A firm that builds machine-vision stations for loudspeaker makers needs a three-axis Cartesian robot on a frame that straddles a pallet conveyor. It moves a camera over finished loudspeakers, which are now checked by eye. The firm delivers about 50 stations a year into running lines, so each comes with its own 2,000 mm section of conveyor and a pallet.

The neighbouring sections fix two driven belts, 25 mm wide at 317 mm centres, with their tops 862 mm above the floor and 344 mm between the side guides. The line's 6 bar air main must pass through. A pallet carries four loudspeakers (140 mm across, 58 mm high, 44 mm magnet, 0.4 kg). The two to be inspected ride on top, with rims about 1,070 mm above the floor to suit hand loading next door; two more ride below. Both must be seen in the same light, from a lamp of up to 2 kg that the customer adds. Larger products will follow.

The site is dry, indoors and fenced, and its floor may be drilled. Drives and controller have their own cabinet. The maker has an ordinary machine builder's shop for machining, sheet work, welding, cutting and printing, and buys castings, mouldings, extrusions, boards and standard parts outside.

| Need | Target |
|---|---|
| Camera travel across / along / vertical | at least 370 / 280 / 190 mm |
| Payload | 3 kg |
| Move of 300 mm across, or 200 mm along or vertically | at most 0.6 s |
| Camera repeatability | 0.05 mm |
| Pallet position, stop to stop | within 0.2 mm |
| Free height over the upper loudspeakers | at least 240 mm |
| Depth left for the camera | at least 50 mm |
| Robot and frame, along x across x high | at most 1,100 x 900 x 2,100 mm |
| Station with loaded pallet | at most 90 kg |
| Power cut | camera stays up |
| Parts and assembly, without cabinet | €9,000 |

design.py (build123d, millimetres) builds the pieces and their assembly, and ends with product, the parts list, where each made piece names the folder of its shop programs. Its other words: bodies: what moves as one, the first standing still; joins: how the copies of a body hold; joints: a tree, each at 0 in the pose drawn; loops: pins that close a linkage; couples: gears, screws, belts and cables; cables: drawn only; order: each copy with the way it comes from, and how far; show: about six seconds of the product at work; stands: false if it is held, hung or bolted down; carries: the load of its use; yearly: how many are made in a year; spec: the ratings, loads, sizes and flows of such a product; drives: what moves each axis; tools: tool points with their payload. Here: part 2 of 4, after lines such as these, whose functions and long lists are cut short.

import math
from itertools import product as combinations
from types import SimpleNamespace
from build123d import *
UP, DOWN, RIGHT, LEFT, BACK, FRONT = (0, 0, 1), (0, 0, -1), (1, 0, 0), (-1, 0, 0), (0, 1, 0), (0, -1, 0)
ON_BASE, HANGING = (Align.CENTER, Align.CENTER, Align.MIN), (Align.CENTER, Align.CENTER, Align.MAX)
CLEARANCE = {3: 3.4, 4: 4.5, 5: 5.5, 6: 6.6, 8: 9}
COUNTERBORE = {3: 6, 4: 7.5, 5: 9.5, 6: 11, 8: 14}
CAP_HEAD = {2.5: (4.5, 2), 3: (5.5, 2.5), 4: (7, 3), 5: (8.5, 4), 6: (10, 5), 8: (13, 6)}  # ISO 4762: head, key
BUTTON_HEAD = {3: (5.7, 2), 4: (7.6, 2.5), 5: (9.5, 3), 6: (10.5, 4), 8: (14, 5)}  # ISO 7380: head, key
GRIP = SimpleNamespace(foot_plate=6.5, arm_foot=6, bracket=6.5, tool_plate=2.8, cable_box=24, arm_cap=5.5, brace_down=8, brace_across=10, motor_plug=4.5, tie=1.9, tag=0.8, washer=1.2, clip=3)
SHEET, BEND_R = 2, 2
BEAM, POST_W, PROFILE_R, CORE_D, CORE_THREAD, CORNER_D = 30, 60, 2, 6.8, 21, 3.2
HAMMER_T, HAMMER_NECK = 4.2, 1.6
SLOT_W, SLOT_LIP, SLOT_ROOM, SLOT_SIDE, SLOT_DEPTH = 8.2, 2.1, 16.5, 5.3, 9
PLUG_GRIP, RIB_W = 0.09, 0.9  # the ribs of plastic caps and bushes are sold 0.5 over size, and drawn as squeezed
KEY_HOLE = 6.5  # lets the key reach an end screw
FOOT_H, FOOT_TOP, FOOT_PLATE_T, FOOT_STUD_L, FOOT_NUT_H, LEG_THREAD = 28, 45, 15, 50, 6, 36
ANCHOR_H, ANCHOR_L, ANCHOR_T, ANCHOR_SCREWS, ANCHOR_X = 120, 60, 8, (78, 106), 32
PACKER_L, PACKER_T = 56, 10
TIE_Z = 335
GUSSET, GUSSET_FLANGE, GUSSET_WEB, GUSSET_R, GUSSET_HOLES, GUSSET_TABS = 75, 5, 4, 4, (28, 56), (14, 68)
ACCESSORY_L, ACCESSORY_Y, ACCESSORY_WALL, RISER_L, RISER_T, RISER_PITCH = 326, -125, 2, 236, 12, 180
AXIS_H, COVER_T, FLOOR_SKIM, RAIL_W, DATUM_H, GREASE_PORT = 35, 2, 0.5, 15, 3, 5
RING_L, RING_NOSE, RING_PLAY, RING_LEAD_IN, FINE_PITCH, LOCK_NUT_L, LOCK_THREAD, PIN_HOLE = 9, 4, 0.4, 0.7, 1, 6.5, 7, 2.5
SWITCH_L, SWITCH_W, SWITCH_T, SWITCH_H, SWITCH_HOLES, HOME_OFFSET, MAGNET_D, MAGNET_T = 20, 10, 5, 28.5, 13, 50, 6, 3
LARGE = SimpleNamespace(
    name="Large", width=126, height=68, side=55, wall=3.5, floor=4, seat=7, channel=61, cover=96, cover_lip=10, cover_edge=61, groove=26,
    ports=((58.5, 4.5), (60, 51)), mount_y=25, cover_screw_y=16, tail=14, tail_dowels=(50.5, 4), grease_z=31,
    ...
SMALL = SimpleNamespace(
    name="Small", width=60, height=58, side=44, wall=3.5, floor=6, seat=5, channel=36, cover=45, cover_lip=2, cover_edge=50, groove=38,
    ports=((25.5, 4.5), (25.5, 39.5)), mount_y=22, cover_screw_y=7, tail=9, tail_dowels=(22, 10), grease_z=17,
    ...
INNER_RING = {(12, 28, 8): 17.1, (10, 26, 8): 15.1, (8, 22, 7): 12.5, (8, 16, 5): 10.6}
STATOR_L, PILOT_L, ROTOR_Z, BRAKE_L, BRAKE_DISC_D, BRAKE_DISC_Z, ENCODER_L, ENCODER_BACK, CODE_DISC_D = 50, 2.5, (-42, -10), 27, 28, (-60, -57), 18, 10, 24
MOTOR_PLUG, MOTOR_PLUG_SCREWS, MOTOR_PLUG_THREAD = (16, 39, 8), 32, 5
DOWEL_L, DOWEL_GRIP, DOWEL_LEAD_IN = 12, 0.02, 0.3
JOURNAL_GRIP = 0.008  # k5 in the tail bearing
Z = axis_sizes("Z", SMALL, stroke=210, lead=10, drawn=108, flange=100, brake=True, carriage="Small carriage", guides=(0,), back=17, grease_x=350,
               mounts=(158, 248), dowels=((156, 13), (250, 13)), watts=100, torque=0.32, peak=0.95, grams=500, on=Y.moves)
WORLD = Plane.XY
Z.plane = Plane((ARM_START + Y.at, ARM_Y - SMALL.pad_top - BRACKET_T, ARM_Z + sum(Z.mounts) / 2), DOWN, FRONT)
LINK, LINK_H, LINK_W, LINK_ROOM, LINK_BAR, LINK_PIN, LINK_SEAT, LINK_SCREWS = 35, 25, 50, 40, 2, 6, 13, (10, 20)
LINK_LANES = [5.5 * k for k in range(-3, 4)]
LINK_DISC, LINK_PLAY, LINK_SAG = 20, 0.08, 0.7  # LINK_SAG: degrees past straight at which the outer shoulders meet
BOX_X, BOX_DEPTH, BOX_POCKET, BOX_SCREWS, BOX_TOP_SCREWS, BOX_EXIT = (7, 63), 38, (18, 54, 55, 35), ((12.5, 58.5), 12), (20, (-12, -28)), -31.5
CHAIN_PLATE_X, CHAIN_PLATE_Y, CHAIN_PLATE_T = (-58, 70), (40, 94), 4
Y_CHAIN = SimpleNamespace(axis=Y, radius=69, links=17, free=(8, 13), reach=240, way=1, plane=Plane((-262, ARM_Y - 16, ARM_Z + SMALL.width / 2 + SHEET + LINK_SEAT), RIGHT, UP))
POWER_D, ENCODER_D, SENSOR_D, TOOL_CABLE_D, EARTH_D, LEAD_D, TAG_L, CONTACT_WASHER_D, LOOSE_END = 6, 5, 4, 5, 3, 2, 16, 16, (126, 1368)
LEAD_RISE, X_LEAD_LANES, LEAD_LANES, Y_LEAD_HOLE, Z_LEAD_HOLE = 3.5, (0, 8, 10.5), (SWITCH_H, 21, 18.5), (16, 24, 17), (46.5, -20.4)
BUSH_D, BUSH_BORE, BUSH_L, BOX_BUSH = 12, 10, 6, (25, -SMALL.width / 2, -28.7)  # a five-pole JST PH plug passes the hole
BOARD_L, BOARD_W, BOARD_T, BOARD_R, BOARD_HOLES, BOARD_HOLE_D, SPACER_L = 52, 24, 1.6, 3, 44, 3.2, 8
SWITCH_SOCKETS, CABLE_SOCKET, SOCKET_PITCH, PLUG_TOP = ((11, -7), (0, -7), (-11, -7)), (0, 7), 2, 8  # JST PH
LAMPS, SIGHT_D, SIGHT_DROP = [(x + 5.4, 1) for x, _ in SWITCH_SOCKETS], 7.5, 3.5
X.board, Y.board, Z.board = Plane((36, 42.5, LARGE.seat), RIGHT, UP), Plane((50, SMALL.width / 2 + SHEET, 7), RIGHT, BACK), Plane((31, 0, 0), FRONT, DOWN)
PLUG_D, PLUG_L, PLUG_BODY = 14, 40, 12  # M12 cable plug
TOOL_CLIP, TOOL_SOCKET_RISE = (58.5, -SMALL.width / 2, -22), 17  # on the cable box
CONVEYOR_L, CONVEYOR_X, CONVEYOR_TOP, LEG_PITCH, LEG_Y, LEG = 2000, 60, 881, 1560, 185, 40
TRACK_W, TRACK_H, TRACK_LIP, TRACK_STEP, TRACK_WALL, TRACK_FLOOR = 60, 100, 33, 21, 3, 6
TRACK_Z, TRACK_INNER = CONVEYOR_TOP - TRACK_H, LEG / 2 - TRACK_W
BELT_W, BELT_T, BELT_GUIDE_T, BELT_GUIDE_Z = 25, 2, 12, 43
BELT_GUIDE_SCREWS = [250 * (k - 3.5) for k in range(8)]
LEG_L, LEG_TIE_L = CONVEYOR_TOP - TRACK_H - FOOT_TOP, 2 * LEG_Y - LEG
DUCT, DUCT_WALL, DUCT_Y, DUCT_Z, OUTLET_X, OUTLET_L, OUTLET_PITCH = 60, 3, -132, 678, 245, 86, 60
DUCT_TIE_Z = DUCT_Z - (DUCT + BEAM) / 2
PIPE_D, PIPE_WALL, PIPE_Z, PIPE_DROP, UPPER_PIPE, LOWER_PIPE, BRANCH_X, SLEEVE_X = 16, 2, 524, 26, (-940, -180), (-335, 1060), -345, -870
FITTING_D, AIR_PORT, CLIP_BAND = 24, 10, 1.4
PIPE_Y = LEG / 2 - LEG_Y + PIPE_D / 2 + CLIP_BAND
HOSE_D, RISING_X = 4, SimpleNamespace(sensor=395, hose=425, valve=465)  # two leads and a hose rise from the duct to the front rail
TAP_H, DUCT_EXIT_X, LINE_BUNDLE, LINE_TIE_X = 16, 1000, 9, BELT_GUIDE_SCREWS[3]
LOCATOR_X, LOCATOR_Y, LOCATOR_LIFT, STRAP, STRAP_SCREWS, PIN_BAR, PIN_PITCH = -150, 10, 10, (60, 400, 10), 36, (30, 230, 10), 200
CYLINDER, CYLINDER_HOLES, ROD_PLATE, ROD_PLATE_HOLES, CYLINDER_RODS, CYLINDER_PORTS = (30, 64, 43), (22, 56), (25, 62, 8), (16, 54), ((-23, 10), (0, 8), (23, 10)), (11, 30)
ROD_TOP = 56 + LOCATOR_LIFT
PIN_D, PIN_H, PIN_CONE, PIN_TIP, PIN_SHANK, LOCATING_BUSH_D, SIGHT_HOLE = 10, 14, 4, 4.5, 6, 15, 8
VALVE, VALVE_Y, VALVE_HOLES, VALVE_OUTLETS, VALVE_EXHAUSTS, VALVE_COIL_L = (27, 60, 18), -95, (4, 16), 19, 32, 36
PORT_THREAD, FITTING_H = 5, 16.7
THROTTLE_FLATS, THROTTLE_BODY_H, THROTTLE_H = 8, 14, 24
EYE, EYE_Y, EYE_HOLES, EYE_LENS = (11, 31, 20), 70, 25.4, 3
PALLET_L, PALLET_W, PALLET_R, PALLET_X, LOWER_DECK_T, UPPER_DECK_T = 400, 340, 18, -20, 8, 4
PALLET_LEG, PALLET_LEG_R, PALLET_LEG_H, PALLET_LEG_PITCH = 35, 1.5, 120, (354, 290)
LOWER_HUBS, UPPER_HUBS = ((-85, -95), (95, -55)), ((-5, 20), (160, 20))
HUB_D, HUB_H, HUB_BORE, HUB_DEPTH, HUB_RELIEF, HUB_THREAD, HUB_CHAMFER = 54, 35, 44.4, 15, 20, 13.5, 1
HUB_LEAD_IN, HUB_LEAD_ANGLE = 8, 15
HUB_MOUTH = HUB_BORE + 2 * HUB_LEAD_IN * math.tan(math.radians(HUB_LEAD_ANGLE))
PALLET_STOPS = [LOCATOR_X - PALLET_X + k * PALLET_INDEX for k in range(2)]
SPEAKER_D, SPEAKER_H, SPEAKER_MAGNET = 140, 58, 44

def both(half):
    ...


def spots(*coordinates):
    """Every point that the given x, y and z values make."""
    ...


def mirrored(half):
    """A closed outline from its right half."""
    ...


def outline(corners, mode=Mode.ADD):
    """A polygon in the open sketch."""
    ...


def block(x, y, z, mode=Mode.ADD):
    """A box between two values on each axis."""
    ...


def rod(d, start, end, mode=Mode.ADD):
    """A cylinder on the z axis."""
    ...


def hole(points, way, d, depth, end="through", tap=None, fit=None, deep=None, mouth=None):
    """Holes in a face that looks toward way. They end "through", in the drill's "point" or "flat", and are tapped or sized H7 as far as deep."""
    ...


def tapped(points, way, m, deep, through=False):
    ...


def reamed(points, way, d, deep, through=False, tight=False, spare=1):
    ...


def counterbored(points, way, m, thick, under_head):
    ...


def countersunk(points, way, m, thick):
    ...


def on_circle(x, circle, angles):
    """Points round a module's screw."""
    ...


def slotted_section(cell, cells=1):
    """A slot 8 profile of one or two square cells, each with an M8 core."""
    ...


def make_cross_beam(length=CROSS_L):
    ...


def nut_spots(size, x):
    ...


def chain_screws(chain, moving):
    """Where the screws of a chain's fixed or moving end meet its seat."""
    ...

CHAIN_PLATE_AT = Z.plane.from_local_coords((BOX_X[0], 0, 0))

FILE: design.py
def make_cable_box():
    """Covers the board on the back of the Z module, in its coordinates, and carries the chain plate."""
    start, end, wide, deep = BOX_POCKET
    with BuildPart() as box:
        block(BOX_X, both(SMALL.width / 2), (-BOX_DEPTH, 0))
        fillet(box.edges().filter_by(Axis.Z), 2)
        with BuildSketch():
            with Locations(((start + end) / 2, 0)):
                RectangleRounded(end - start, wide, 5.5)
        extrude(amount=-deep, mode=Mode.SUBTRACT)
        counterbored(spots(BOX_SCREWS[0], both(BOX_SCREWS[1]), -BOX_DEPTH), DOWN, 4, BOX_DEPTH, GRIP.cable_box)
        tapped(spots(BOX_X[0], both(BOX_TOP_SCREWS[0]), BOX_TOP_SCREWS[1]), LEFT, 4, start - BOX_X[0], through=True)
        hole([BOX_BUSH], FRONT, BUSH_D, BUSH_L)
        tapped([TOOL_CLIP], FRONT, 4, 8.5)
        hole([tuple(Z.board.from_local_coords((x, y - SIGHT_DROP, BOX_DEPTH))) for x, y in LAMPS], DOWN, SIGHT_D, BOX_DEPTH - deep)  # the lamps are seen from under the chain
    return box.part


def make_chain_plate():
    with BuildPart() as plate:
        with BuildSketch() as flat:
            side, (left, right), (near, far) = SMALL.width / 2, CHAIN_PLATE_X, CHAIN_PLATE_Y
            outline([(-side, 1), (side, 1), (side, near), (right, near), (right, far), (left, far), (left, near), (-side, near)])
            fillet(flat.vertices(), 3)
        extrude(amount=CHAIN_PLATE_T)
        hole(spots(both(BOX_TOP_SCREWS[0]), [-z for z in BOX_TOP_SCREWS[1]], 0), DOWN, CLEARANCE[4], CHAIN_PLATE_T)
        tapped([tuple(point - CHAIN_PLATE_AT) for point in chain_screws(Y_CHAIN, True)], DOWN, 3, CHAIN_PLATE_T, through=True)
    return plate.part


def make_sensor_board():
    with BuildPart() as board:
        with BuildSketch():
            RectangleRounded(BOARD_L, BOARD_W, BOARD_R)
            with GridLocations(BOARD_HOLES, 1, 2, 1):
                Circle(BOARD_HOLE_D / 2, mode=Mode.SUBTRACT)
        extrude(amount=BOARD_T)
    return board.part


# ---------------------------------------------------------------- conveyor and pallet
def make_conveyor_rail():
    """Its underside is on z = 0 and its outer face toward +y; a belt runs on the step and returns inside."""
    outer, inner, lip, step, wall = LEG / 2, TRACK_INNER, LEG / 2 - TRACK_LIP, TRACK_H - TRACK_STEP, TRACK_WALL
    with BuildPart() as rail:
        with BuildSketch(Plane.YZ) as section:
            outline([(inner, 0), (outer, 0), (outer, TRACK_H), (lip, TRACK_H), (lip, step), (inner, step)])
            fillet(section.vertices().group_by(Axis.Y)[-1], PROFILE_R)
            outline([(inner + wall, TRACK_FLOOR), (outer - wall, TRACK_FLOOR), (outer - wall, TRACK_H - wall), (lip + wall, TRACK_H - wall), (lip + wall, step - wall), (inner + wall, step - wall)], Mode.SUBTRACT)
            with Locations((outer, TRACK_H / 2), (inner, step / 3), (inner, 2 * step / 3)):
                Rectangle(2, 4, mode=Mode.SUBTRACT)
            with Locations(((lip + outer) / 2, TRACK_H)):
                Rectangle(4, 2, mode=Mode.SUBTRACT)
        extrude(amount=CONVEYOR_L / 2, both=True)
        hole(spots(both(LEG_PITCH / 2), 0, 0), DOWN, CLEARANCE[8], TRACK_FLOOR)
        hole(spots(both(LEG_PITCH / 2), 0, TRACK_H), UP, COUNTERBORE[8], wall)
        hole(spots(BELT_GUIDE_SCREWS, inner, BELT_GUIDE_Z), FRONT, CLEARANCE[5], wall)
        straps = [x + screw for x in both(CONVEYOR_X - LOCATOR_X) for screw in both(STRAP_SCREWS / 2)]
        tapped(spots(straps, 0, 0), DOWN, 5, TRACK_FLOOR, through=True)  # twice, so that the rail fits at either side
    return rail.part


def make_belt_guide():
    """Carries the returning belt inside a rail, in its coordinates."""
    with BuildPart() as guide:
        block(both(CONVEYOR_L / 2), (TRACK_INNER + TRACK_WALL, TRACK_INNER + TRACK_WALL + BELT_W), [BELT_GUIDE_Z + z for z in both(BELT_GUIDE_T / 2)])
        tapped(spots(BELT_GUIDE_SCREWS, TRACK_INNER + TRACK_WALL, BELT_GUIDE_Z), FRONT, 5, 15)
    return guide.part


def corner_spots(pitches, z, y=0):
    return spots(both(pitches[0] / 2), [y + half for half in both(pitches[1] / 2)], z)


def valve_spots(z):
    return spots(VALVE_HOLES[0], [VALVE_Y + y for y in both(VALVE_HOLES[1] / 2)], z)


def eye_spots(off):
    return spots(STRAP[0] / 2 + off, [EYE_Y + y for y in both(EYE_HOLES / 2)], -STRAP[2] / 2)


def make_locator_strap():
    """Hangs under both rails, and carries the cylinder, its valve and the pallet sensor."""
    with BuildPart() as strap:
        Box(*STRAP, align=HANGING)
        hole([*corner_spots((STRAP_SCREWS, 2 * LEG_Y), 0), *corner_spots(CYLINDER_HOLES, 0, LOCATOR_Y)], UP, CLEARANCE[5], STRAP[2])
        tapped(valve_spots(0), UP, 3, STRAP[2], through=True)
        tapped(eye_spots(0), RIGHT, 3, 10.5)
    return strap.part


def make_pin_bar():
    with BuildPart() as bar:
        Box(*PIN_BAR, align=ON_BASE)
        countersunk(corner_spots(ROD_PLATE_HOLES, PIN_BAR[2]), UP, 5, PIN_BAR[2])
        reamed(spots(0, both(PIN_PITCH / 2), PIN_BAR[2]), UP, PIN_SHANK, PIN_BAR[2], through=True, tight=True)
    return bar.part


def make_conveyor_leg():
    with BuildPart() as leg:
        extrude(slotted_section(LEG), amount=LEG_L)
        tapped([(0, 0, LEG_L)], UP, 8, CORE_THREAD)
        tapped([(0, 0, 0)], DOWN, 12, LEG_THREAD)
        hole(spots(0, LEG / 2 - SLOT_DEPTH, (TIE_Z - FOOT_TOP, DUCT_TIE_Z - FOOT_TOP)), BACK, KEY_HOLE, LEG - 2 * SLOT_DEPTH)
    return leg.part


def make_conveyor_tie():
    return make_cross_beam(LEG_TIE_L)


def duct_bushes(way):
    """Where hose and leads pass the duct's top or its floor."""
    places = list(vars(RISING_X).values()) if way is UP else (RISING_X.hose, DUCT_EXIT_X)
    return spots([x - CONVEYOR_X for x in places], 0, way[2] * DUCT / 2)


def make_duct():
    with BuildPart() as duct:
        with BuildSketch(Plane.YZ):
            Rectangle(DUCT, DUCT)
            Rectangle(DUCT - 2 * DUCT_WALL, DUCT - 2 * DUCT_WALL, mode=Mode.SUBTRACT)
        extrude(amount=CONVEYOR_L / 2, both=True)
        hole(spots(both(LEG_PITCH / 2), 0, -DUCT / 2), DOWN, CLEARANCE[6], DUCT_WALL)
        hole(spots(both(LEG_PITCH / 2), 0, DUCT / 2), UP, 12, DUCT_WALL)
        tapped(spots([OUTLET_X - CONVEYOR_X + x for x in both(OUTLET_PITCH / 2)], -DUCT / 2, 0), FRONT, 3, DUCT_WALL, through=True)
        for way in (UP, DOWN):
            hole(duct_bushes(way), way, BUSH_D, DUCT_WALL)
    return duct.part


def make_outlet_plate():
    with BuildPart() as plate:
        with BuildSketch():
            RectangleRounded(OUTLET_L, DUCT, 3)
        extrude(amount=SHEET)
        hole(spots(both(OUTLET_PITCH / 2), 0, SHEET), UP, CLEARANCE[3], SHEET)
    return plate.part


def bush_spots():
    """Off the pallet's middle, so that one which is turned round is not taken."""
    return spots(PALLET_STOPS, [LOCATOR_Y + y for y in both(PIN_PITCH / 2)], 0)


def make_deck(thick, hubs, leg_way):
    with BuildPart() as deck:
        with BuildSketch():
            RectangleRounded(PALLET_L, PALLET_W, PALLET_R)
        extrude(amount=thick)
        hole(spots(both(PALLET_LEG_PITCH[0] / 2), both(PALLET_LEG_PITCH[1] / 2), thick * (leg_way is UP)), leg_way, CLEARANCE[4], thick, mouth=8)
        countersunk([(*at, 0) for at in hubs], DOWN, 4, thick)
        if leg_way is DOWN:  # for the locator
            reamed(bush_spots(), DOWN, LOCATING_BUSH_D, thick, through=True, tight=True)
            hole(spots([x + (STRAP[0] + EYE[0]) / 2 for x in PALLET_STOPS], EYE_Y, 0), DOWN, SIGHT_HOLE, thick)
    return deck.part


def make_lower_deck():
    return make_deck(LOWER_DECK_T, LOWER_HUBS, DOWN)


def make_upper_deck():
    return make_deck(UPPER_DECK_T, UPPER_HUBS, UP)


def make_pallet_leg():
    with BuildPart() as leg:
        with BuildSketch():
            RectangleRounded(PALLET_LEG, PALLET_LEG, PALLET_LEG_R)
        extrude(amount=PALLET_LEG_H)
        hole([(0, 0, PALLET_LEG_H)], UP, 2.8, 37, "point")
        hole([(0, 0, 0)], DOWN, 2.8, 37, "point")
    return leg.part


def make_hub():
    """A cup that centres a loudspeaker by its magnet."""
    with BuildPart() as hub:
        Cylinder(HUB_D / 2, HUB_H, align=ON_BASE)
        chamfer(hub.edges().sort_by(Axis.Z)[-1], HUB_CHAMFER)
        hole([(0, 0, HUB_H)], UP, HUB_BORE, HUB_DEPTH, "flat")
        with Locations((0, 0, HUB_H)):
            Cone(HUB_BORE / 2, HUB_MOUTH / 2, HUB_LEAD_IN, align=HANGING, mode=Mode.SUBTRACT)
        hole([(0, 0, HUB_H - HUB_DEPTH)], UP, HUB_RELIEF, HUB_H - HUB_DEPTH - HUB_THREAD, "flat")
        tapped([(0, 0, HUB_THREAD)], UP, 4, HUB_THREAD, through=True)
    return hub.part


# ---------------------------------------------------------------- bought parts
def hex_socket(key, top, deep):
    with BuildSketch(Plane.XY.offset(top)) as socket:
        RegularPolygon(key / 2, 6, major_radius=False)
    extrude(socket.sketch, amount=-deep, mode=Mode.SUBTRACT)


def shank(m, length, top=0):
    tip = min(0.12 * m, 0.6)
    return [(0, -length), (m / 2 - tip, -length), (m / 2, tip - length), (m / 2, top)]


def make_cap_screw(m, length):
    head, key = CAP_HEAD[m]
    with BuildPart() as screw:
        with BuildSketch(Plane.XZ):
            outline([*shank(m, length), (head / 2, 0), (head / 2, 0.9 * m), (0.45 * head, m), (0, m)])
        revolve(axis=Axis.Z)
        hex_socket(key, m, 0.55 * m)
    return screw.part


def make_button_screw(m, length):
    (head, key), high = BUTTON_HEAD[m], 0.55 * m
    with BuildPart() as screw:
        with BuildSketch(Plane.XZ):
            with BuildLine():
                Polyline((0.25 * head, high), (0, high), *shank(m, length), (head / 2, 0), (head / 2, 0.15 * high))
                ThreePointArc((head / 2, 0.15 * high), (0.39 * head, 0.64 * high), (0.25 * head, high))
            make_face()
        revolve(axis=Axis.Z)
        hex_socket(key, high, 0.6 * high)
    return screw.part


def make_sunk_screw(m, length):
    with BuildPart() as screw:
        with BuildSketch(Plane.XZ):
            outline([*shank(m, length, -0.62 * m), (1.12 * m, 0), (0, 0)])
        revolve(axis=Axis.Z)
        hex_socket(BUTTON_HEAD[m][1], 0, 0.44 * m)
    return screw.part


def make_wood_screw(d=4, length=40):
    with BuildPart() as screw:
        with BuildSketch(Plane.XZ):
            outline([(0, -length), (0.15, -length), (d / 2, 1.2 * d - length), (d / 2, -d / 2), (d, 0), (0, 0)])
        revolve(axis=Axis.Z)
        hex_socket(2.5, 0, 1.8)
    return screw.part


def make_nut(m, flats, high):
    with BuildPart() as nut:
        Cylinder(0.58 * flats, high, align=ON_BASE)
        chamfer(nut.edges().filter_by(GeomType.CIRCLE), 0.09 * flats)
        with BuildSketch():
            RegularPolygon(flats / 2, 6, major_radius=False)
            Circle(m / 2, mode=Mode.SUBTRACT)
        extrude(amount=high, mode=Mode.INTERSECT)
    return nut.part


def make_locking_nut():
    """M3, with its nylon insert."""
    with BuildPart() as nut:
        add(make_nut(3, 5.5, 2.4))
        rod(5.2, 2.4, 4)
        chamfer(nut.edges().sort_by(Axis.Z)[-1], 0.4)
        rod(3, 0, 4, Mode.SUBTRACT)
    return nut.part


def make_hammer_nut(m):
    """For slot 8; its shoulders bear under the lips on z = 0, and the slot runs along x."""
    long, wide, thick, bevel = 16, 7.8, HAMMER_T, 1.8
    with BuildPart() as nut:
        with BuildSketch(Plane.YZ):
            outline(mirrored([(long / 2 - bevel, -thick), (long / 2, bevel - thick), (long / 2, 0)]))
        extrude(amount=wide / 2, both=True)
        with BuildSketch() as plan:
            Rectangle(wide, long)
            fillet([v for v in plan.vertices() if v.X * v.Y > 0], 0.45 * wide)
        extrude(amount=-thick, mode=Mode.INTERSECT)
        with BuildSketch() as top:
            Rectangle(wide, wide)
            fillet([v for v in top.vertices() if v.X * v.Y > 0], 0.45 * wide)
        extrude(amount=HAMMER_NECK)
        rod(wide, SLOT_LIP - SLOT_DEPTH, -thick)  # its spring stands on the slot's floor and keeps it in place; drawn as a ring
        rod(wide - 1.2, SLOT_LIP - SLOT_DEPTH, -thick, Mode.SUBTRACT)
        rod(m, -thick, HAMMER_NECK, Mode.SUBTRACT)
    return nut.part


def make_dowel(d):
    with BuildPart() as dowel:
        rod(d, 0, DOWEL_L)
        chamfer(dowel.edges().filter_by(GeomType.CIRCLE), d / 10)
    return dowel.part


def make_sleeve(outside, bore, length):
    with BuildPart() as sleeve:
        rod(outside, 0, length)
        if bore:
            rod(bore, 0, length, Mode.SUBTRACT)
    return sleeve.part


def make_foot_stud():
    with BuildPart() as stud:
        rod(12, 0, FOOT_STUD_L)
        chamfer(stud.edges().sort_by(Axis.Z)[-1], 1)
        with BuildSketch():
            RegularPolygon(17 / 2, 6, major_radius=False)
        extrude(amount=-7)
        rod(9.3, 11 - FOOT_H, -7)
        with Locations((0, 0, 11 - FOOT_H)):
            Sphere(8)
    return stud.part


def make_foot_base():
    with BuildPart() as base:
        with BuildSketch(Plane.XZ):
            outline([(r, z - FOOT_H) for r, z in ((0, 0), (25, 0), (25, 4), (13.6, 11.6), (11.5, 14.8), (0, 14.8))])
        revolve(axis=Axis.Z)
        with Locations((0, 0, 11 - FOOT_H)):
            Sphere(8.1, mode=Mode.SUBTRACT)
    return base.part


def make_gusset():
    """Die-cast corner bracket, whose tabs find it in the slots."""
    with BuildPart() as gusset:  # without its draft
        with BuildSketch():
            outline([(0, 0), (GUSSET, 0), (GUSSET, GUSSET_FLANGE), (GUSSET_FLANGE, GUSSET), (0, GUSSET)])
        extrude(amount=BEAM / 2, both=True)
        with BuildSketch(Plane.XY.offset(GUSSET_WEB - BEAM / 2)):
            with Locations((GUSSET_FLANGE, GUSSET_FLANGE)):
                RectangleRounded(2 * GUSSET, 2 * GUSSET, GUSSET_R, align=Align.MIN)
        extrude(amount=BEAM, mode=Mode.SUBTRACT)
        with Locations(*spots(GUSSET_TABS, 0, 0), *(Location(point, (0, 0, 90)) for point in spots(0, GUSSET_TABS, 0))):
            Box(6, 3, SLOT_W - 0.4)
        hole(spots(GUSSET_HOLES, 0, 0), FRONT, CLEARANCE[6], GUSSET_FLANGE)
        hole(spots(0, GUSSET_HOLES, 0), LEFT, CLEARANCE[6], GUSSET_FLANGE)
    return gusset.part


def make_beam_cap():
    with BuildPart() as cap:
        with BuildSketch():
            RectangleRounded(BEAM, BEAM, PROFILE_R)
        extrude(amount=3)
        rod(CORE_D - 1, -8, 0)
        chamfer(cap.edges().group_by(Axis.Z)[0] + cap.edges().group_by(Axis.Z)[-1], 0.6)
        for z in (-3, -5, -7):
            rod(CORE_D + PLUG_GRIP, z, z + RIB_W)
    return cap.part


def make_tube_plug(tube=BEAM, wall=ACCESSORY_WALL):
    room = tube - 2 * wall + PLUG_GRIP
    with BuildPart() as plug:
        Box(tube, tube, 3, align=ON_BASE)
        Box(room - 2.4, room - 2.4, 13, align=HANGING)
        chamfer(plug.edges().group_by(Axis.Z)[0] + plug.edges().group_by(Axis.Z)[-1], 0.8)
        with Locations(*spots(0, 0, (-2.5, -5, -7.5, -10))):
            Box(room, room, RIB_W, align=HANGING)
        Box(room - 5.6, room - 5.6, 13, align=HANGING, mode=Mode.SUBTRACT)
        rod(7, 1.5, 3, Mode.SUBTRACT)
    return plug.part


def rail_section(size, play=0):
    side, waist, high = RAIL_W / 2 + play, size.rail_waist / 2 + play, size.rail_h
    with BuildSketch(Plane.YZ) as section:
        outline(mirrored([(side, -play), (side, 0.45 * high), (waist, 0.58 * high), (waist, 0.68 * high), (side, 0.8 * high), (side, 0.95 * high + play), (side - 0.05 * high, high + play)]))
    return section.sketch


def make_rail(axis):
    size = axis.size
    with BuildPart() as rail:
        extrude(rail_section(size), amount=axis.rail_l / 2, both=True)
        with Locations(*spots(axis.rail_holes, 0, size.rail_h)):
            CounterBoreHole(size.rail_m / 2 + 0.25, COUNTERBORE[size.rail_m] / 2, size.rail_sink)
    return rail.part


def make_guide_block(size):
    long, wide, high = size.guide
    with BuildPart() as guide:
        block(both(size.guide_steel / 2), both(wide / 2), (size.guide_gap, high))
        block(both(long / 2 - 1.2), both(wide / 2 - 0.5), (size.guide_gap, high - 0.6))  # return caps
        block(both(long / 2), both(wide / 2 - 1), (size.guide_gap, high - 1.2))  # end seals
        extrude(rail_section(size, 0.05), amount=long, both=True, mode=Mode.SUBTRACT)
        hole(spots(both(size.guide_holes / 2), both(size.guide_holes / 2), high), UP, size.rail_m, size.guide_thread, "flat")
        for way in (FRONT, BACK):  # grease nipples, flush in the caps
            hole(spots(both((size.guide_steel + long) / 4), way[1] * (wide / 2 - 0.5), size.grease_z - size.seat), way, 2, 3, "point")
    return guide.part


def make_ball_screw(axis):
    """Along z; the shoulder for the fixed bearings is on z = 0."""
    size = axis.size
    journal, groove = 2 * size.bearing[2] + LOCK_THREAD, axis.thread + size.tail_bearing[2]
    with BuildPart() as screw:
        rod(size.screw, 0, axis.thread)
        chamfer(screw.edges().filter_by(GeomType.CIRCLE), 0.8)
        rod(size.collar[0], 0, size.collar[1])  # plain, so that the inner ring has a whole shoulder
        rod(size.bearing[0], -journal, 0)
        rod(size.drive_end, axis.flange + size.shaft[1] + 1 - axis.shoulder, 0)
        rod(size.tail_bearing[0] + JOURNAL_GRIP, axis.thread, groove + size.circlip[1] + 1.5)
        ends = screw.edges().filter_by(GeomType.CIRCLE).sort_by(Axis.Z)
        chamfer([ends[0], ends[-1]], 0.5)
        with BuildSketch(Plane.XY.offset(groove)):  # DIN 471 groove
            Circle(size.screw / 2)
            Circle(size.circlip[0] / 2, mode=Mode.SUBTRACT)
        extrude(amount=size.circlip[1] + 0.1, mode=Mode.SUBTRACT)
    return screw.part


def make_ball_nut(size):
    """Its flange seats on z = 0, and its body lies below."""
    (body, long), (flange_d, flats, thick) = size.nut, size.nut_flange
    with BuildPart() as nut:
        with BuildSketch():
            Circle(flange_d / 2)
            Rectangle(flange_d, flats, rotation=size.nut_turn, mode=Mode.INTERSECT)
        extrude(amount=thick)
        rod(body - 0.02, thick - long, 0)
        chamfer(nut.edges().sort_by(Axis.Z)[0], 0.8)
        rod(size.screw + 0.2, -long, long, Mode.SUBTRACT)
        rod(size.screw + 5, thick - 1, thick, Mode.SUBTRACT)  # wiper
        screws = [(y, z - AXIS_H, thick) for _, y, z in nut_spots(size, 0)]
        hole(screws, UP, CLEARANCE[size.nut_m], thick)
        if size.nut_grip < thick:
            hole(screws, UP, COUNTERBORE[size.nut_m], thick - size.nut_grip, "flat")
        out = Vector(RIGHT).rotate(Axis.Z, size.nipple_angle)
        hole([out * flange_d / 2 + Vector(0, 0, thick / 2)], out, 3, 5, "point")  # flush grease nipple
    return nut.part


def make_inner_ring(bearing):
    return make_sleeve(INNER_RING[bearing], bearing[0], bearing[2])


def make_outer_ring(bearing):
    with BuildPart() as ring:
        rod(bearing[1], 0, bearing[2])
        chamfer(ring.edges().filter_by(GeomType.CIRCLE), 0.3)
        rod(INNER_RING[bearing] + 0.1, 0, bearing[2], Mode.SUBTRACT)
    return ring.part


def make_lock_nut(size):
    """Its collar bears on the inner ring at z = 0."""
    with BuildPart() as nut:
        with BuildSketch(Plane.XY.offset(1)):
            RegularPolygon(size.lock_nut / 2, 6, major_radius=False)
        extrude(amount=LOCK_NUT_L - 1)
        rod(INNER_RING[size.bearing] - 0.5, 0, 1)
        rod(size.bearing[0], 0, LOCK_NUT_L, Mode.SUBTRACT)
    return nut.part


def make_circlip(size):
    inner, thick = size.circlip[0] / 2, size.circlip[1]
    back, lug, wide, gap = (1.8, 3.3, 3, 2.4) if size is LARGE else (1.5, 3.2, 2.4, 1.8)
    with BuildPart() as ring:
        with BuildSketch():
            with Locations((0, 0.2 * back)):
                Circle(inner + 0.8 * back)
            Rectangle(gap + 2 * wide, inner + lug, align=(Align.CENTER, Align.MAX))
            Circle(inner + lug, mode=Mode.INTERSECT)
            Circle(inner, mode=Mode.SUBTRACT)
            Rectangle(gap, 2 * (inner + lug), align=(Align.CENTER, Align.MAX), mode=Mode.SUBTRACT)
            with Locations(*spots(both((gap + wide) / 2), -inner - 1.3)):
                Circle(wide / 4, mode=Mode.SUBTRACT)
        extrude(amount=thick)
    return ring.part


def clamp_spots(size):
    """The heads of a coupling's two screws."""
    return spots(both(size.coupling[1] / 2 - 4), size.clamp_y, 3)


def make_coupling(size):
    """Disc coupling with two slit clamping hubs, along x about its middle."""
    d, long = size.coupling
    with BuildPart() as coupling:
        with BuildSketch():
            outline([(-long / 2, size.shaft[0] / 2), (-2, size.shaft[0] / 2), (-2, size.shaft[0] / 2 + 0.5), (2, size.shaft[0] / 2 + 0.5), (2, size.drive_end / 2), (long / 2, size.drive_end / 2), (long / 2, d / 2), (-long / 2, d / 2)])
            with Locations(*spots(both(1.2), d / 2)):  # gaps beside the disc pack
                Rectangle(1.2, 6, mode=Mode.SUBTRACT)
        revolve(axis=Axis.X)
        for side in (-1, 1):
            block((side * 1.5, side * long), (0, d), both(0.5), Mode.SUBTRACT)
        with Locations(*clamp_spots(size)):
            Cylinder(CAP_HEAD[size.clamp_m][0] / 2 + 0.2, d, align=ON_BASE, mode=Mode.SUBTRACT)
            Cylinder(size.clamp_m / 2 + 0.15, 3, align=HANGING, mode=Mode.SUBTRACT)
            Cylinder(size.clamp_m / 2, d, align=HANGING, mode=Mode.SUBTRACT)
    return coupling.part


def motor_section(size, z):
    """The servo's square body, with room for the screws at its corners."""
    corner, room = size.motor_circle / math.sqrt(2) + 10, CAP_HEAD[size.motor_m][0] + 12
    with BuildSketch(Plane.XY.offset(z)) as section:
        Rectangle(size.motor, size.motor)
        with GridLocations(corner, corner, 2, 2):
            RectangleRounded(room, room, 4, mode=Mode.SUBTRACT)
    return section.sketch


def make_motor(axis):
    """Servo housing with its stator; the flange's face is on z = 0."""
    size = axis.size
    with BuildPart() as motor:
        with BuildSketch():
            RectangleRounded(size.motor, size.motor, 3)
        extrude(amount=-size.motor_flange)
        extrude(motor_section(size, 0), amount=-STATOR_L)
        rod(size.pilot - 0.02, 0, PILOT_L)
        hole([(y, z - AXIS_H, 0) for _, y, z in on_circle(0, size.motor_circle, size.motor_angles)], UP, CLEARANCE[size.motor_m], size.motor_flange)
        rod(size.shaft[0] + 0.1, -STATOR_L, PILOT_L, Mode.SUBTRACT)
        rod(size.motor / 2 + 1, ROTOR_Z[0] - 0.1, ROTOR_Z[1] + 0.1, Mode.SUBTRACT)
    return motor.part


def make_brake(axis):
    """Coil, springs and armature round the disc on the rotor."""
    with BuildPart() as brake:
        extrude(motor_section(axis.size, -STATOR_L), amount=-BRAKE_L)
        rod(axis.size.shaft[0] + 1, -STATOR_L - BRAKE_L, -STATOR_L, Mode.SUBTRACT)
        rod(BRAKE_DISC_D + 1, BRAKE_DISC_Z[0] - 0.1, BRAKE_DISC_Z[1] + 0.1, Mode.SUBTRACT)
    return brake.part


def make_encoder(axis):
    """The servo's rear cap, round the code disc, with the socket for its plug."""
    disc, (wide, high, deep) = ENCODER_BACK - axis.motor_l, MOTOR_PLUG
    with BuildPart() as encoder:
        extrude(motor_section(axis.size, -axis.motor_l), amount=ENCODER_L)
        rod(axis.size.shaft[0] + 1, disc, 0, Mode.SUBTRACT)
        rod(CODE_DISC_D + 2, disc - 1, disc + 2, Mode.SUBTRACT)
        block(both(wide / 2 + 0.1), both(high), (-axis.motor_l, deep - axis.motor_l), Mode.SUBTRACT)
        block((0, wide / 2 + 1.6), both(2.1), (-axis.motor_l, deep - axis.motor_l), Mode.SUBTRACT)  # keyway
        hole(spots(0, both(MOTOR_PLUG_SCREWS / 2), deep - axis.motor_l), DOWN, 2.5, MOTOR_PLUG_THREAD, "flat")
    return encoder.part


def make_motor_plug():
    """One plug for the power and the encoder cable; its face is on z = 0."""
    wide, high, deep = MOTOR_PLUG
    with BuildPart() as plug:
        with BuildSketch():
            RectangleRounded(wide, high, 3)
            Rectangle(wide / 2 + 1.5, 4, align=(Align.MIN, Align.CENTER))  # key
        extrude(amount=-deep)
        with Locations(*(Plane(point, z_dir=DOWN) for point in spots(0, both(MOTOR_PLUG_SCREWS / 2), -deep))):
            CounterBoreHole(1.4, 2.4, deep - GRIP.motor_plug)
    return plug.part


def make_motor_rotor(axis):
    disc = ENCODER_BACK - axis.motor_l
    with BuildPart() as rotor:
        rod(axis.size.shaft[0], disc, axis.size.shaft[1])
        chamfer(rotor.edges().sort_by(Axis.Z)[-1], 0.5)
        rod(axis.size.motor / 2, *ROTOR_Z)
        rod(CODE_DISC_D, disc, disc + 1)
        if axis.brake:
            rod(BRAKE_DISC_D, *BRAKE_DISC_Z)
    return rotor.part


def make_bumper(size):
    with BuildPart() as bumper:
        rod(size.d, 0, size.long)
        chamfer(bumper.edges().group_by(Axis.Z)[-1], 0.5)
        with Locations(*spots(0, 0, (0, -size.peg / 2))):  # two barbs
            Cone(size.peg / 2 - 0.3, size.peg / 2 + 0.25, size.peg / 2, align=HANGING)
    return bumper.part


def make_hall_switch():
    with BuildPart() as switch:
        with BuildSketch():
            RectangleRounded(SWITCH_L, SWITCH_W, 1)
            with GridLocations(SWITCH_HOLES, 1, 2, 1):
                Circle(3 / 2, mode=Mode.SUBTRACT)
        extrude(amount=SWITCH_T)
    return switch.part


def make_lead_clip():
    """Its sticky foot is on z = 0; the lead runs along x."""
    with BuildPart() as clip:
        with BuildSketch(Plane.YZ):
            Rectangle(LEAD_D + 2, LEAD_RISE + 1.8, align=(Align.CENTER, Align.MIN))
            with Locations((0, LEAD_RISE)):
                Circle(LEAD_D / 2 + 0.05, mode=Mode.SUBTRACT)
                Rectangle(0.7 * LEAD_D, LEAD_RISE, align=(Align.CENTER, Align.MIN), mode=Mode.SUBTRACT)
        extrude(amount=2.5, both=True)
        Box(12, 8, 1, align=ON_BASE)
    return clip.part

def make_socket(poles):
    long = SOCKET_PITCH * poles + 1.9
    with BuildPart() as socket:
        Box(long, 4.5, 6, align=ON_BASE)
        block(both(long / 2 - 0.5), both(1.75), (1.5, 6), Mode.SUBTRACT)
        block(both(1), (0, 3), (2.5, 6), Mode.SUBTRACT)  # keyway
    return socket.part


def make_board_plug(poles):
    with BuildPart() as plug:
        block(both(SOCKET_PITCH * poles / 2 + 0.45), both(1.75), (1.5, PLUG_TOP))
        block(both(0.9), (0, 2.25), (3, PLUG_TOP))  # key
    return plug.part


def make_cable_plug():
    """Moulded M12 plug; the cable enters at z = 0."""
    with BuildPart() as plug:
        with BuildSketch(Plane.XZ):
            outline([(0, 0), (4, 0), (PLUG_BODY / 2, 10), (PLUG_BODY / 2, 24), (PLUG_D / 2, 24), (PLUG_D / 2, 33), (6, 33), (6, PLUG_L), (4.5, PLUG_L), (4.5, 33), (0, 33)])
        revolve(axis=Axis.Z)
        block((3.5, 5), both(0.7), (33, PLUG_L))  # key
    return plug.part


def make_tool_socket():
    """Moulded M12 socket; the cable enters at z = 0. The tool's own coiled lead plugs in here, and takes up the Z stroke."""
    with BuildPart() as socket:
        with BuildSketch(Plane.XZ):
            outline([(0, 0), (4, 0), (PLUG_BODY / 2, 10), (PLUG_BODY / 2, 28), (PLUG_D / 2, 28), (PLUG_D / 2, PLUG_L), (6, PLUG_L), (6, 32), (4, 32), (4, PLUG_L - 1), (0, PLUG_L - 1)])
        revolve(axis=Axis.Z)
        block((3.2, 5), both(0.8), (32, PLUG_L), Mode.SUBTRACT)  # keyway
    return socket.part


def make_latching_plug():
    with BuildPart() as plug:
        Box(10, 14, 18, align=ON_BASE)
        block((5, 7.5), both(2), (6, 16))  # latch
        with Locations(*spots(both(2.1), (-4.2, 0, 4.2), 18)):
            Box(3.4, 3.4, 16, mode=Mode.SUBTRACT)
    return plug.part


def make_contact_washer():  # bridges the slot under the earth tag; its teeth, which bite through the anodising, are not drawn
    return make_sleeve(CONTACT_WASHER_D, 5.3, GRIP.washer)


def make_earth_tag():
    with BuildPart() as tag:
        rod(10, 0, GRIP.tag)
        block((0, TAG_L), both(2), (0, GRIP.tag))
        block((TAG_L - 6, TAG_L), both(2), (0, 3.6))
        rod(5.3, 0, GRIP.tag, Mode.SUBTRACT)
    return tag.part


def make_grommet(sizes):
    """The panel lies from z = 0 down."""
    panel_hole, bore, rim = sizes
    with BuildPart() as grommet:
        rod(rim, 0, 2)
        rod(rim, -SHEET - 2, -SHEET)
        fillet(grommet.edges().filter_by(GeomType.CIRCLE), 0.8)
        rod(panel_hole, -SHEET, 0)
        rod(bore, -SHEET - 2, 2, Mode.SUBTRACT)
        block((0, rim), both(0.1), (-SHEET - 2, 2), Mode.SUBTRACT)  # slit
    return grommet.part


def make_cable_bush():
    """Slit, so that it goes round a finished lead."""
    with BuildPart() as bush:
        rod(BUSH_D + 1.6, 0, 1)
        rod(BUSH_D - 0.4, -BUSH_L, 0)
        chamfer(bush.edges().sort_by(Axis.Z)[0], 0.3)
        for z in (-1.1, -2.4, -5):
            rod(BUSH_D + PLUG_GRIP, z, z + RIB_W)
        rod(BUSH_BORE, -BUSH_L, 1, Mode.SUBTRACT)
        block((0, BUSH_D), both(0.15), (-BUSH_L, 1), Mode.SUBTRACT)
    return bush.part


def tie_centre(bundle):
    """The bundle's middle, seen from the screw of a tie: along the face, and off it."""
    return bundle / 2 + 10.9, bundle / 2 + 4.65


def make_cable_tie(bundle):
    """Its eye lies on z = 0; the bundle runs along y."""
    with BuildPart() as tie:
        with BuildSketch(Plane.XZ):
            with Locations(tie_centre(bundle)):
                Circle(bundle / 2 + 1.3)
                Rectangle(bundle / 2 + 1.3, bundle / 2 + 1.3, align=Align.MAX)
                Circle(bundle / 2, mode=Mode.SUBTRACT)
        extrude(amount=2.4, both=True)
        block((5.3, 10.9), both(4), (0, 8))  # ratchet head
        block((0, 6), both(3.7), (0, GRIP.tie))
        rod(10.6, 0, GRIP.tie)
        rod(5.3, 0, GRIP.tie, Mode.SUBTRACT)
    return tie.part


def link_turn(chain):
    """The angle at which the inner shoulders of two links meet."""
    return math.ceil(2 * math.degrees(math.asin(LINK / 2 / chain.radius))) + 1


def make_chain_link(chain, pins=True, eyes=True):
    """Pins at the origin, eyes one pitch along x; it bends toward +z. An end piece has a floor in place of one of them."""
    side, room, high, wedge = LINK_W / 2, LINK_ROOM / 2, LINK_H / 2, LINK_H / 2 * math.tan(math.radians(link_turn(chain) / 2))
    middle, start, end = (side + room) / 2, LINK_PLAY, LINK - LINK_PLAY
    with BuildPart() as link:
        with BuildSketch(Plane.XZ.offset(room)):
            outline([(start, -high), (end, -high), (end, 0), (end - wedge, high), (start + wedge, high), (start, 0)])
        extrude(amount=side - room)
        with Locations(Plane.XZ):
            if pins:
                rod(LINK_DISC + 0.4, middle - 0.15, side, Mode.SUBTRACT)
                rod(LINK_DISC, room, middle - 0.15)
                rod(LINK_PIN, room, side)
            if eyes:
                with Locations((LINK, 0)):
                    rod(LINK_DISC + 0.4, room, middle + 0.15, Mode.SUBTRACT)
                    rod(LINK_DISC, middle + 0.15, side)
                    rod(LINK_PIN + 0.2, room, side, Mode.SUBTRACT)
        mirror(about=Plane.XZ)
        if pins and eyes:
            for way in (-1, 1):
                block((start + wedge, end - wedge), both(room), (way * (high - LINK_BAR), way * high))
        else:
            block((1, LINK - 1), both(room), (-LINK_SEAT, LINK_BAR - high))
            with Locations(*spots(3 if eyes else LINK - 3, LINK_LANES, -high)):  # comb that the cables are tied to
                Box(4, 3, high - POWER_D / 2 - 0.5, align=ON_BASE)
            countersunk(spots(LINK_SCREWS[0] if eyes else LINK - LINK_SCREWS[0], both(LINK_SCREWS[1] / 2), LINK_BAR - high), UP, 3, 4)
    return link.part


def make_air_pipe(span, ports=()):
    """Along z. Ports: where it is drilled under a saddle, and toward which side."""
    with BuildPart() as pipe:
        rod(PIPE_D, 0, span[1] - span[0])
        rod(PIPE_D - 2 * PIPE_WALL, 0, span[1] - span[0], Mode.SUBTRACT)
        for x, way in ports:  # the fitter drills them on site
            hole([(way[0] * PIPE_D / 2, 0, x - span[0])], way, AIR_PORT, PIPE_D / 2)
    return pipe.part


def make_pipe_cap():
    with BuildPart() as cap:
        rod(PIPE_D + 5, -14, 3)
        chamfer(cap.edges().sort_by(Axis.Z)[-1], 1)
        rod(PIPE_D + 0.1, -14, 0, Mode.SUBTRACT)
    return cap.part


def make_pipe_branch():
    """A saddle on the upper pipe, along z, with an elbow down to the lower one, at +x."""
    with BuildPart() as branch:
        rod(FITTING_D, -16, 16)
        with Locations((PIPE_DROP, 0, 0)):
            rod(FITTING_D + 4, -18, 36)
        with Locations(Plane.YZ):
            rod(PIPE_D + 4, 0, PIPE_DROP)
            rod(AIR_PORT, 0, PIPE_DROP, Mode.SUBTRACT)
        rod(PIPE_D + 0.1, -16, 16, Mode.SUBTRACT)
        with Locations((PIPE_DROP, 0, 0)):
            rod(PIPE_D + 0.1, LOWER_PIPE[0] - BRANCH_X, 36, Mode.SUBTRACT)
            rod(PIPE_D - 2 * PIPE_WALL, -AIR_PORT, 36, Mode.SUBTRACT)
    return branch.part


def make_pipe_tee():
    with BuildPart() as tee:
        rod(FITTING_D + 4, -28, 28)
        rod(FITTING_D + 14, 14, 28)
        with Locations(Plane.YZ):
            rod(FITTING_D, -26, 0)
            rod(AIR_PORT, -22, 0, Mode.SUBTRACT)
        rod(PIPE_D + 0.1, -28, 28, Mode.SUBTRACT)
    return tee.part


def make_air_tap():
    """A saddle on the lower pipe, which runs along x, with an M5 port on top."""
    with BuildPart() as tap:
        rod(PIPE_D, 0, TAP_H)
        with Locations(Plane.YZ):
            rod(FITTING_D, -12, 12)
            rod(PIPE_D + 0.1, -12, 12, Mode.SUBTRACT)
        rod(5, 0, TAP_H, Mode.SUBTRACT)
    return tap.part


def make_p_clip(d, m):
    """Its legs lie on z = 0 round the screw; what it holds runs along y."""
    with BuildPart() as clip:
        with BuildSketch(Plane.XZ):
            with Locations((-6, 0)):
                Rectangle(6 + d, GRIP.clip, align=Align.MIN)
            with Locations((d, d / 2 + CLIP_BAND)):
                Circle(d / 2 + CLIP_BAND)
                Circle(d / 2, mode=Mode.SUBTRACT)
        extrude(amount=m + 1, both=True)
        rod(m + 0.3, 0, GRIP.clip, Mode.SUBTRACT)
    return clip.part


def make_hose_fitting():
    """Push-in fitting M5; it seats on z = 0."""
    with BuildPart() as fitting:
        rod(9.8, 0, FITTING_H - 2.2)
        chamfer(fitting.edges().sort_by(Axis.Z)[-1], 0.6)
        with BuildSketch():
            RegularPolygon(10 / 2, 6, major_radius=False)
        extrude(amount=4)
        rod(5, -4, 0)
        rod(HOSE_D + 4, 0, FITTING_H)  # release collar
        rod(2.5, -4, FITTING_H, Mode.SUBTRACT)
        rod(HOSE_D + 0.2, FITTING_H - 15, FITTING_H, Mode.SUBTRACT)
    return fitting.part


def make_exhaust_throttle():
    """Needle valve M5 with a silencer; it seats on z = 0. One in each exhaust of the valve sets the speed of one stroke."""
    with BuildPart() as throttle:
        rod(5, -4, 0)
        with BuildSketch():
            RegularPolygon(THROTTLE_FLATS / 2, 6, major_radius=False)
        extrude(amount=4)
        rod(THROTTLE_FLATS - 0.4, 0, THROTTLE_BODY_H)  # silencer
        with BuildSketch(Plane.XY.offset(THROTTLE_BODY_H)):  # the needle's lock nut
            RegularPolygon(6 / 2, 6, major_radius=False)
        extrude(amount=2)
        rod(3, 0, THROTTLE_H)
        rod(5, THROTTLE_H - 4, THROTTLE_H)  # knob
        rod(2.5, -4, THROTTLE_BODY_H / 2, Mode.SUBTRACT)
    return throttle.part


def make_belt():
    with BuildPart() as belt:
        Box(CONVEYOR_L, BELT_W, BELT_T, align=(Align.CENTER, Align.MIN, Align.MIN))
    return belt.part


def make_locator_cylinder():
    with BuildPart() as cylinder:
        Box(*CYLINDER, align=ON_BASE)
        for y, d in CYLINDER_RODS:
            hole([(0, y, CYLINDER[2])], UP, d + 0.06, CYLINDER[2])
        hole(corner_spots(CYLINDER_HOLES, 0), DOWN, 5, 8, "flat")
        hole(spots(-CYLINDER[0] / 2, 0, CYLINDER_PORTS), LEFT, 5, PORT_THREAD, "flat")
    return cylinder.part


def make_locator_rod():
    """The piston rod and two guide rods, with their plate."""
    with BuildPart() as rods:
        with Locations((0, 0, ROD_TOP)):
            Box(*ROD_PLATE, align=HANGING)
        for y, d in CYLINDER_RODS:
            with Locations((0, y)):
                rod(d, LOCATOR_LIFT + 1, ROD_TOP)
        hole(corner_spots(ROD_PLATE_HOLES, ROD_TOP), UP, 5, ROD_PLATE[2])
    return rods.part


def make_locating_pin(diamond=False):
    """Its head stands on z = 0. A diamond pin is relieved toward the round one, so that their pitch may stray."""
    with BuildPart() as pin:
        with BuildSketch(Plane.XZ):
            outline([*shank(PIN_SHANK, PIN_BAR[2] - 1), (PIN_D / 2 - 0.02, 0), (PIN_D / 2 - 0.02, PIN_H - PIN_CONE), (PIN_TIP / 2, PIN_H), (0, PIN_H)])
        revolve(axis=Axis.Z)
        if diamond:
            with BuildSketch():
                Circle(PIN_D)
                outline(mirrored([(0, -0.4 * PIN_D), (0.7 * PIN_D, 0), (0, 0.4 * PIN_D)]), Mode.SUBTRACT)
            extrude(amount=PIN_H, mode=Mode.SUBTRACT)
    return pin.part


def make_locating_bush():
    with BuildPart() as bush:
        rod(LOCATING_BUSH_D, 0, LOWER_DECK_T)
        rod(PIN_D, 0, LOWER_DECK_T, Mode.SUBTRACT)
        chamfer(bush.edges().filter_by(GeomType.CIRCLE), 0.5)
    return bush.part


def make_valve():
    """Supply and two exhausts at +x, two outlets at -x, the coil at +y."""
    wide, long, high = VALVE
    with BuildPart() as valve:
        Box(*VALVE, align=ON_BASE)
        block(both(wide / 2), (long / 2, long / 2 + VALVE_COIL_L), (0.5, high - 0.5))
        hole(spots(wide / 2, (0, *both(VALVE_EXHAUSTS / 2)), high / 2), RIGHT, 5, PORT_THREAD, "flat")
        hole(spots(-wide / 2, both(VALVE_OUTLETS / 2), high / 2), LEFT, 5, PORT_THREAD, "flat")
        hole(spots(VALVE_HOLES[0], both(VALVE_HOLES[1] / 2), high), UP, CLEARANCE[3], high)
    return valve.part


def make_pallet_sensor():
    """Its side lies on x = 0, its screws at z = 0, and its lens looks up."""
    with BuildPart() as sensor:
        block((0, EYE[0]), both(EYE[1] / 2), (EYE_LENS - EYE[2], EYE_LENS))
        block((2, EYE[0] - 2), both(8), (EYE_LENS - 0.5, EYE_LENS), Mode.SUBTRACT)
        hole(spots(0, both(EYE_HOLES / 2), 0), LEFT, 3.2, EYE[0])
    return sensor.part


def make_speaker_basket():
    rim, magnet = SPEAKER_D / 2, SPEAKER_MAGNET / 2
    with BuildPart() as basket:
        with BuildSketch(Plane.XZ):
            outline([(0, 0), (magnet, 0), (magnet, 16), (32, 16), (32, 24), (28, 24), (28, 28), (rim - 18, SPEAKER_H - 12), (rim - 20, SPEAKER_H - 12), (26, 28), (0, 28)])
        revolve(axis=Axis.Z)
        with BuildSketch(Plane.XY.offset(28.5)):
            with PolarLocations(40, 6):
                Circle(8)
        extrude(amount=SPEAKER_H, mode=Mode.SUBTRACT)
    return basket.part


def make_speaker_cone():
    rim, top = SPEAKER_D / 2, SPEAKER_H
    with BuildPart() as cone:
        with BuildSketch(Plane.XZ):
            outline([(0, 28), (14, 28), (rim - 24, top - 12), (rim - 16, top - 12), (rim, top - 5), (rim, top - 2), (rim - 6, top), (rim - 12, top - 2), (18, top - 16), (10, top - 12), (0, top - 11)])
        revolve(axis=Axis.Z)
    return cone.part


# ---------------------------------------------------------------- where each copy lies, in the order of assembly
PLACES, BODIES, JOINS, JOINTS, COUPLES, DRIVES, LOOPS, ORDER, SCREWS = {}, {"frame": []}, [], [], [], [], [], [], {}
STANDARD = {"Cap": "ISO4762", "Button": "ISO7380", "Sunk": "ISO10642"}


def heading(plane, way):
    """A direction of the plane, in the product's frame."""
    return plane.from_local_coords(way) - plane.origin


def within(plane, point, up=UP, along=None):
    """A plane at a point of another one."""
    along = along or (RIGHT if abs(Vector(up).X) < 0.9 else BACK)
    return Plane(plane.from_local_coords(point), heading(plane, along), heading(plane, up))


def numbers(vector):
    return [round(value, 4) + 0 for value in vector]


def copy_of(piece, body, plane):
    PLACES.setdefault(piece, []).append(plane.location)
    name = f"{piece}-{len(PLACES[piece])}"
    BODIES.setdefault(body, []).append(name)
    return name


class Bench:
    """Puts copies on a body, in the coordinates of a plane. With a name it builds a group aside."""

    def __init__(self, body, plane=WORLD, name=None, steps=ORDER):
        self.body, self.plane, self.name, self.steps = body, plane, name, [] if name else steps

    def on(self, body, point=(0, 0, 0)):
        return Bench(body, within(self.plane, point), steps=self.steps)

    def step(self, names, way, travel, **more):
        self.steps.append({"put": names, "from": numbers(heading(self.plane, way)), "travel": travel, **more} if self.steps else {"put": names})
        return names

    def put(self, piece, points=((0, 0, 0),), way=UP, travel=60, up=UP, along=None):
        return self.step([copy_of(piece, self.body, within(self.plane, point, up, along)) for point in points], way, travel)

    def unit(self, pieces, point, way, travel, up=UP, along=None):
        """The parts of one bought unit, each with its body."""
        return self.step([copy_of(piece, body, within(self.plane, point, up, along)) for piece, body in pieces], way, travel)

    def mount(self, group, way, travel, approach=None):
        """Approach: where the group comes from before its last move."""
        ORDER.append({"group": group.name, "steps": group.steps})
        if approach:
            self.steps.append({"put": ["@" + group.name], "path": [numbers(heading(self.plane, move)) for move in (Vector(way) * travel, approach)]})
        else:
            self.step(["@" + group.name], way, travel)

    def screws(self, kind, m, length, points, way):
        SCREWS[name := f"{kind} screw M{m}x{length}"] = {"bought": f"{STANDARD[kind]} M{m}x{length}"}
        return self.put(name, points, way, length + 40, way)

    def dowels(self, d, points, way, holder):
        """Dowels stand on the points, and are pressed into the holder."""
        JOINS.extend([name, holder, "press"] for name in self.put(f"Dowel {d}", points, way, 20, way))

    def hammer_nuts(self, points, way, slot, m=6):
        """Each drops into the slot under a point of the profile's face, and turns a quarter."""
        for point in points:
            seat = within(self.plane, Vector(point) - Vector(way) * SLOT_LIP, way, slot)
            self.step([copy_of(f"Hammer nut M{m}", self.body, seat)], way, 12, turn={"at": numbers(seat.origin), "axis": numbers(seat.z_dir), "angle": 90})


def opposite(way):
    return tuple(-value for value in way)


def along_gusset(corner, leg, face, off=0):
    """The places of the screws on one leg of a gusset."""
    return [Vector(corner) + Vector(leg) * far + Vector(face) * off for far in GUSSET_HOLES]


def fit_gusset(site, corner, level, upright, inward, later=None):
    """A gusset between a beam and a post that leave the corner along level and upright; its web is on the side away from inward.
    A beam that comes later only gets its nuts."""
    (later or site).hammer_nuts(along_gusset(corner, level, upright), upright, level)
    site.hammer_nuts(along_gusset(corner, upright, level), level, upright)
    along = level if Vector(level).cross(Vector(upright)).dot(Vector(inward)) > 0 else upright
    site.put("Gusset", [corner], (Vector(level) + Vector(upright)).normalized(), 60, inward, along)
    site.screws("Cap", 6, 12, along_gusset(corner, upright, level, GUSSET_FLANGE), level)
    if not later:
        site.screws("Cap", 6, 12, along_gusset(corner, level, upright, GUSSET_FLANGE), upright)


def fit_foot(bench):
    foot = Bench("frame", bench.plane, f"foot of {bench.name}")
    foot.unit([("Foot stud", "frame"), ("Foot base", "frame")], (0, 0, FOOT_H), DOWN, 60)
    foot.put("Foot nut", [(0, 0, FOOT_TOP - FOOT_NUT_H)])
    bench.mount(foot, DOWN, 60)


def fit_anchor(point, way, packed=0):
    """A bracket on the floor at the face of a post or leg that looks toward way."""
    bench = Bench("frame", Plane(Vector(point) + Vector(way) * packed, way, Vector(way).cross(Vector(UP))))
    bench.hammer_nuts(spots(-packed, ANCHOR_SCREWS, 0), RIGHT, BACK)
    if packed:
        bench.put("Anchor packer", way=RIGHT)
    bench.put("Anchor bracket", way=RIGHT)
    bench.screws("Cap", 6, 25 if packed else 16, spots(ANCHOR_T, ANCHOR_SCREWS, 0), RIGHT)


def beam_with_screws(piece, length, point, name):
    """The heads of its end screws, two turns slack, slide into the slots of the members that it joins, and are tightened through the key holes."""
    beam = Bench("frame", within(WORLD, point), name)
    beam.put(piece)
    for way in (FRONT, BACK):
        beam.screws("Button", 8, 20, [(0, way[1] * (length / 2 + SLOT_LIP), 0)], way)
    return beam


# Each outlet of the valve, with the port of the cylinder that it feeds
LOCATOR_PORTS = [((-VALVE[0] / 2, VALVE_Y - y, VALVE[2] / 2), (-CYLINDER[0] / 2, LOCATOR_Y, z)) for y, z in zip(both(VALVE_OUTLETS / 2), CYLINDER_PORTS)]


def build_conveyor(site):
    legs_x = [CONVEYOR_X + x for x in both(LEG_PITCH / 2)]
    for end, x in zip(("left", "right"), legs_x):
        for side, y in zip(("front", "back"), both(LEG_Y)):
            leg = Bench("frame", within(WORLD, (x, y, 0)), f"{end} {side} leg")
            leg.put("Conveyor leg", [(0, 0, FOOT_TOP)])
            fit_foot(leg)
            site.mount(leg, UP, 50)
        for level, z in (("lower", TIE_Z), ("upper", DUCT_TIE_Z)):
            site.mount(beam_with_screws("Conveyor tie", LEG_TIE_L, (x, 0, z), f"{end} {level} tie"), UP, LEG_L + 80 - z)
        for way in (FRONT, BACK):
            fit_gusset(site, (x, -way[1] * LEG_TIE_L / 2, TIE_Z + BEAM / 2), way, UP, RIGHT if end == "left" else LEFT)
            fit_anchor((x, way[1] * (LEG_Y + LEG / 2), 0), way, PACKER_T)
    site.hammer_nuts(spots(legs_x, DUCT_Y, DUCT_Z - DUCT / 2), UP, BACK)
    [duct] = site.put("Duct", [(CONVEYOR_X, DUCT_Y, DUCT_Z)], travel=150)
    for way in (LEFT, RIGHT):
        JOINS.append([*site.put("Duct plug", [(CONVEYOR_X + way[0] * CONVEYOR_L / 2, DUCT_Y, DUCT_Z)], way, 20, way), duct, "press"])
    for way in (UP, DOWN):
        JOINS.extend([bush, duct, "press"] for bush in site.on("frame", (CONVEYOR_X, DUCT_Y, DUCT_Z)).put("Cable bush", duct_bushes(way), way, 20, way))
    site.screws("Button", 6, 10, spots(legs_x, DUCT_Y, DUCT_Z - DUCT / 2 + DUCT_WALL), UP)
    site.put("Outlet plate", [(OUTLET_X, DUCT_Y - DUCT / 2, DUCT_Z)], FRONT, up=FRONT)
    site.screws("Button", 3, 5, spots([OUTLET_X + x for x in both(OUTLET_PITCH / 2)], DUCT_Y - DUCT / 2 - SHEET, DUCT_Z), FRONT)

    face = LEG / 2 - LEG_Y
    clips = [(legs_x[0], face, PIPE_Z - PIPE_D), (legs_x[1], face, PIPE_Z - PIPE_DROP - PIPE_D)]
    air = Bench("frame", name="air main")
    [upper] = air.put("Upper air pipe", [(UPPER_PIPE[0], PIPE_Y, PIPE_Z)], up=RIGHT, along=DOWN)
    [branch] = air.put("Air branch", [(BRANCH_X, PIPE_Y, PIPE_Z)], RIGHT, 200, RIGHT, DOWN)
    [lower] = air.put("Lower air pipe", [(LOWER_PIPE[0], PIPE_Y, PIPE_Z - PIPE_DROP)], RIGHT, 200, RIGHT, DOWN)
    [tap] = air.put("Air tap", [(RISING_X.hose, PIPE_Y, PIPE_Z - PIPE_DROP)], RIGHT, 700)
    air.put("Hose fitting", [(RISING_X.hose, PIPE_Y, PIPE_Z - PIPE_DROP + TAP_H)], travel=20)
    for point, way, pipe in zip(clips, (LEFT, RIGHT), (upper, lower)):
        JOINS.append([*air.put("Pipe clip", [point], way, 250, BACK, UP), pipe, "clamp"])
    [tee] = air.put("Air tee", [(SLEEVE_X, PIPE_Y, PIPE_Z)], LEFT, 120, RIGHT, DOWN)
    [cap] = air.put("Pipe cap", [(UPPER_PIPE[1], PIPE_Y, PIPE_Z)], RIGHT, 30, RIGHT)
    JOINS.extend([*pair, "weld"] for pair in ((branch, upper), (branch, lower), (tap, lower), (tee, upper), (cap, upper)))
    site.hammer_nuts(clips, BACK, UP, 5)
    site.mount(air, BACK, 60)
    site.screws("Button", 5, 10, [(x, y + GRIP.clip, z) for x, y, z in clips], BACK)

    for side, y, along in zip(("front", "back"), both(LEG_Y), (LEFT, RIGHT)):
        track, tied = Bench("frame", within(WORLD, (CONVEYOR_X, y, TRACK_Z), along=along), f"{side} track"), [LINE_TIE_X] * (side == "front")
        [rail] = track.put("Conveyor rail")
        [guide] = track.put("Belt guide", way=RIGHT, travel=CONVEYOR_L + 20)
        for x in tied:
            track.put("Line tie", [(x, TRACK_INNER, BELT_GUIDE_Z)], FRONT, 30, FRONT, DOWN)
        track.screws("Button", 5, 16, [(x, TRACK_INNER - GRIP.tie * (x in tied), BELT_GUIDE_Z) for x in BELT_GUIDE_SCREWS], FRONT)
        site.mount(track, UP, 60)
        belts = Bench("frame", track.plane)
        belts.screws("Cap", 8, 20, spots(both(LEG_PITCH / 2), 0, TRACK_FLOOR), UP)
        JOINS.append([*belts.put("Conveyor belt", [(0, TRACK_INNER + TRACK_WALL + 1, BELT_GUIDE_Z + BELT_GUIDE_T / 2)], RIGHT, CONVEYOR_L + 20), guide, "rests"])
        JOINS.append([*belts.put("Conveyor belt", [(0, TRACK_INNER + 1, TRACK_H - TRACK_STEP)]), rail, "rests"])
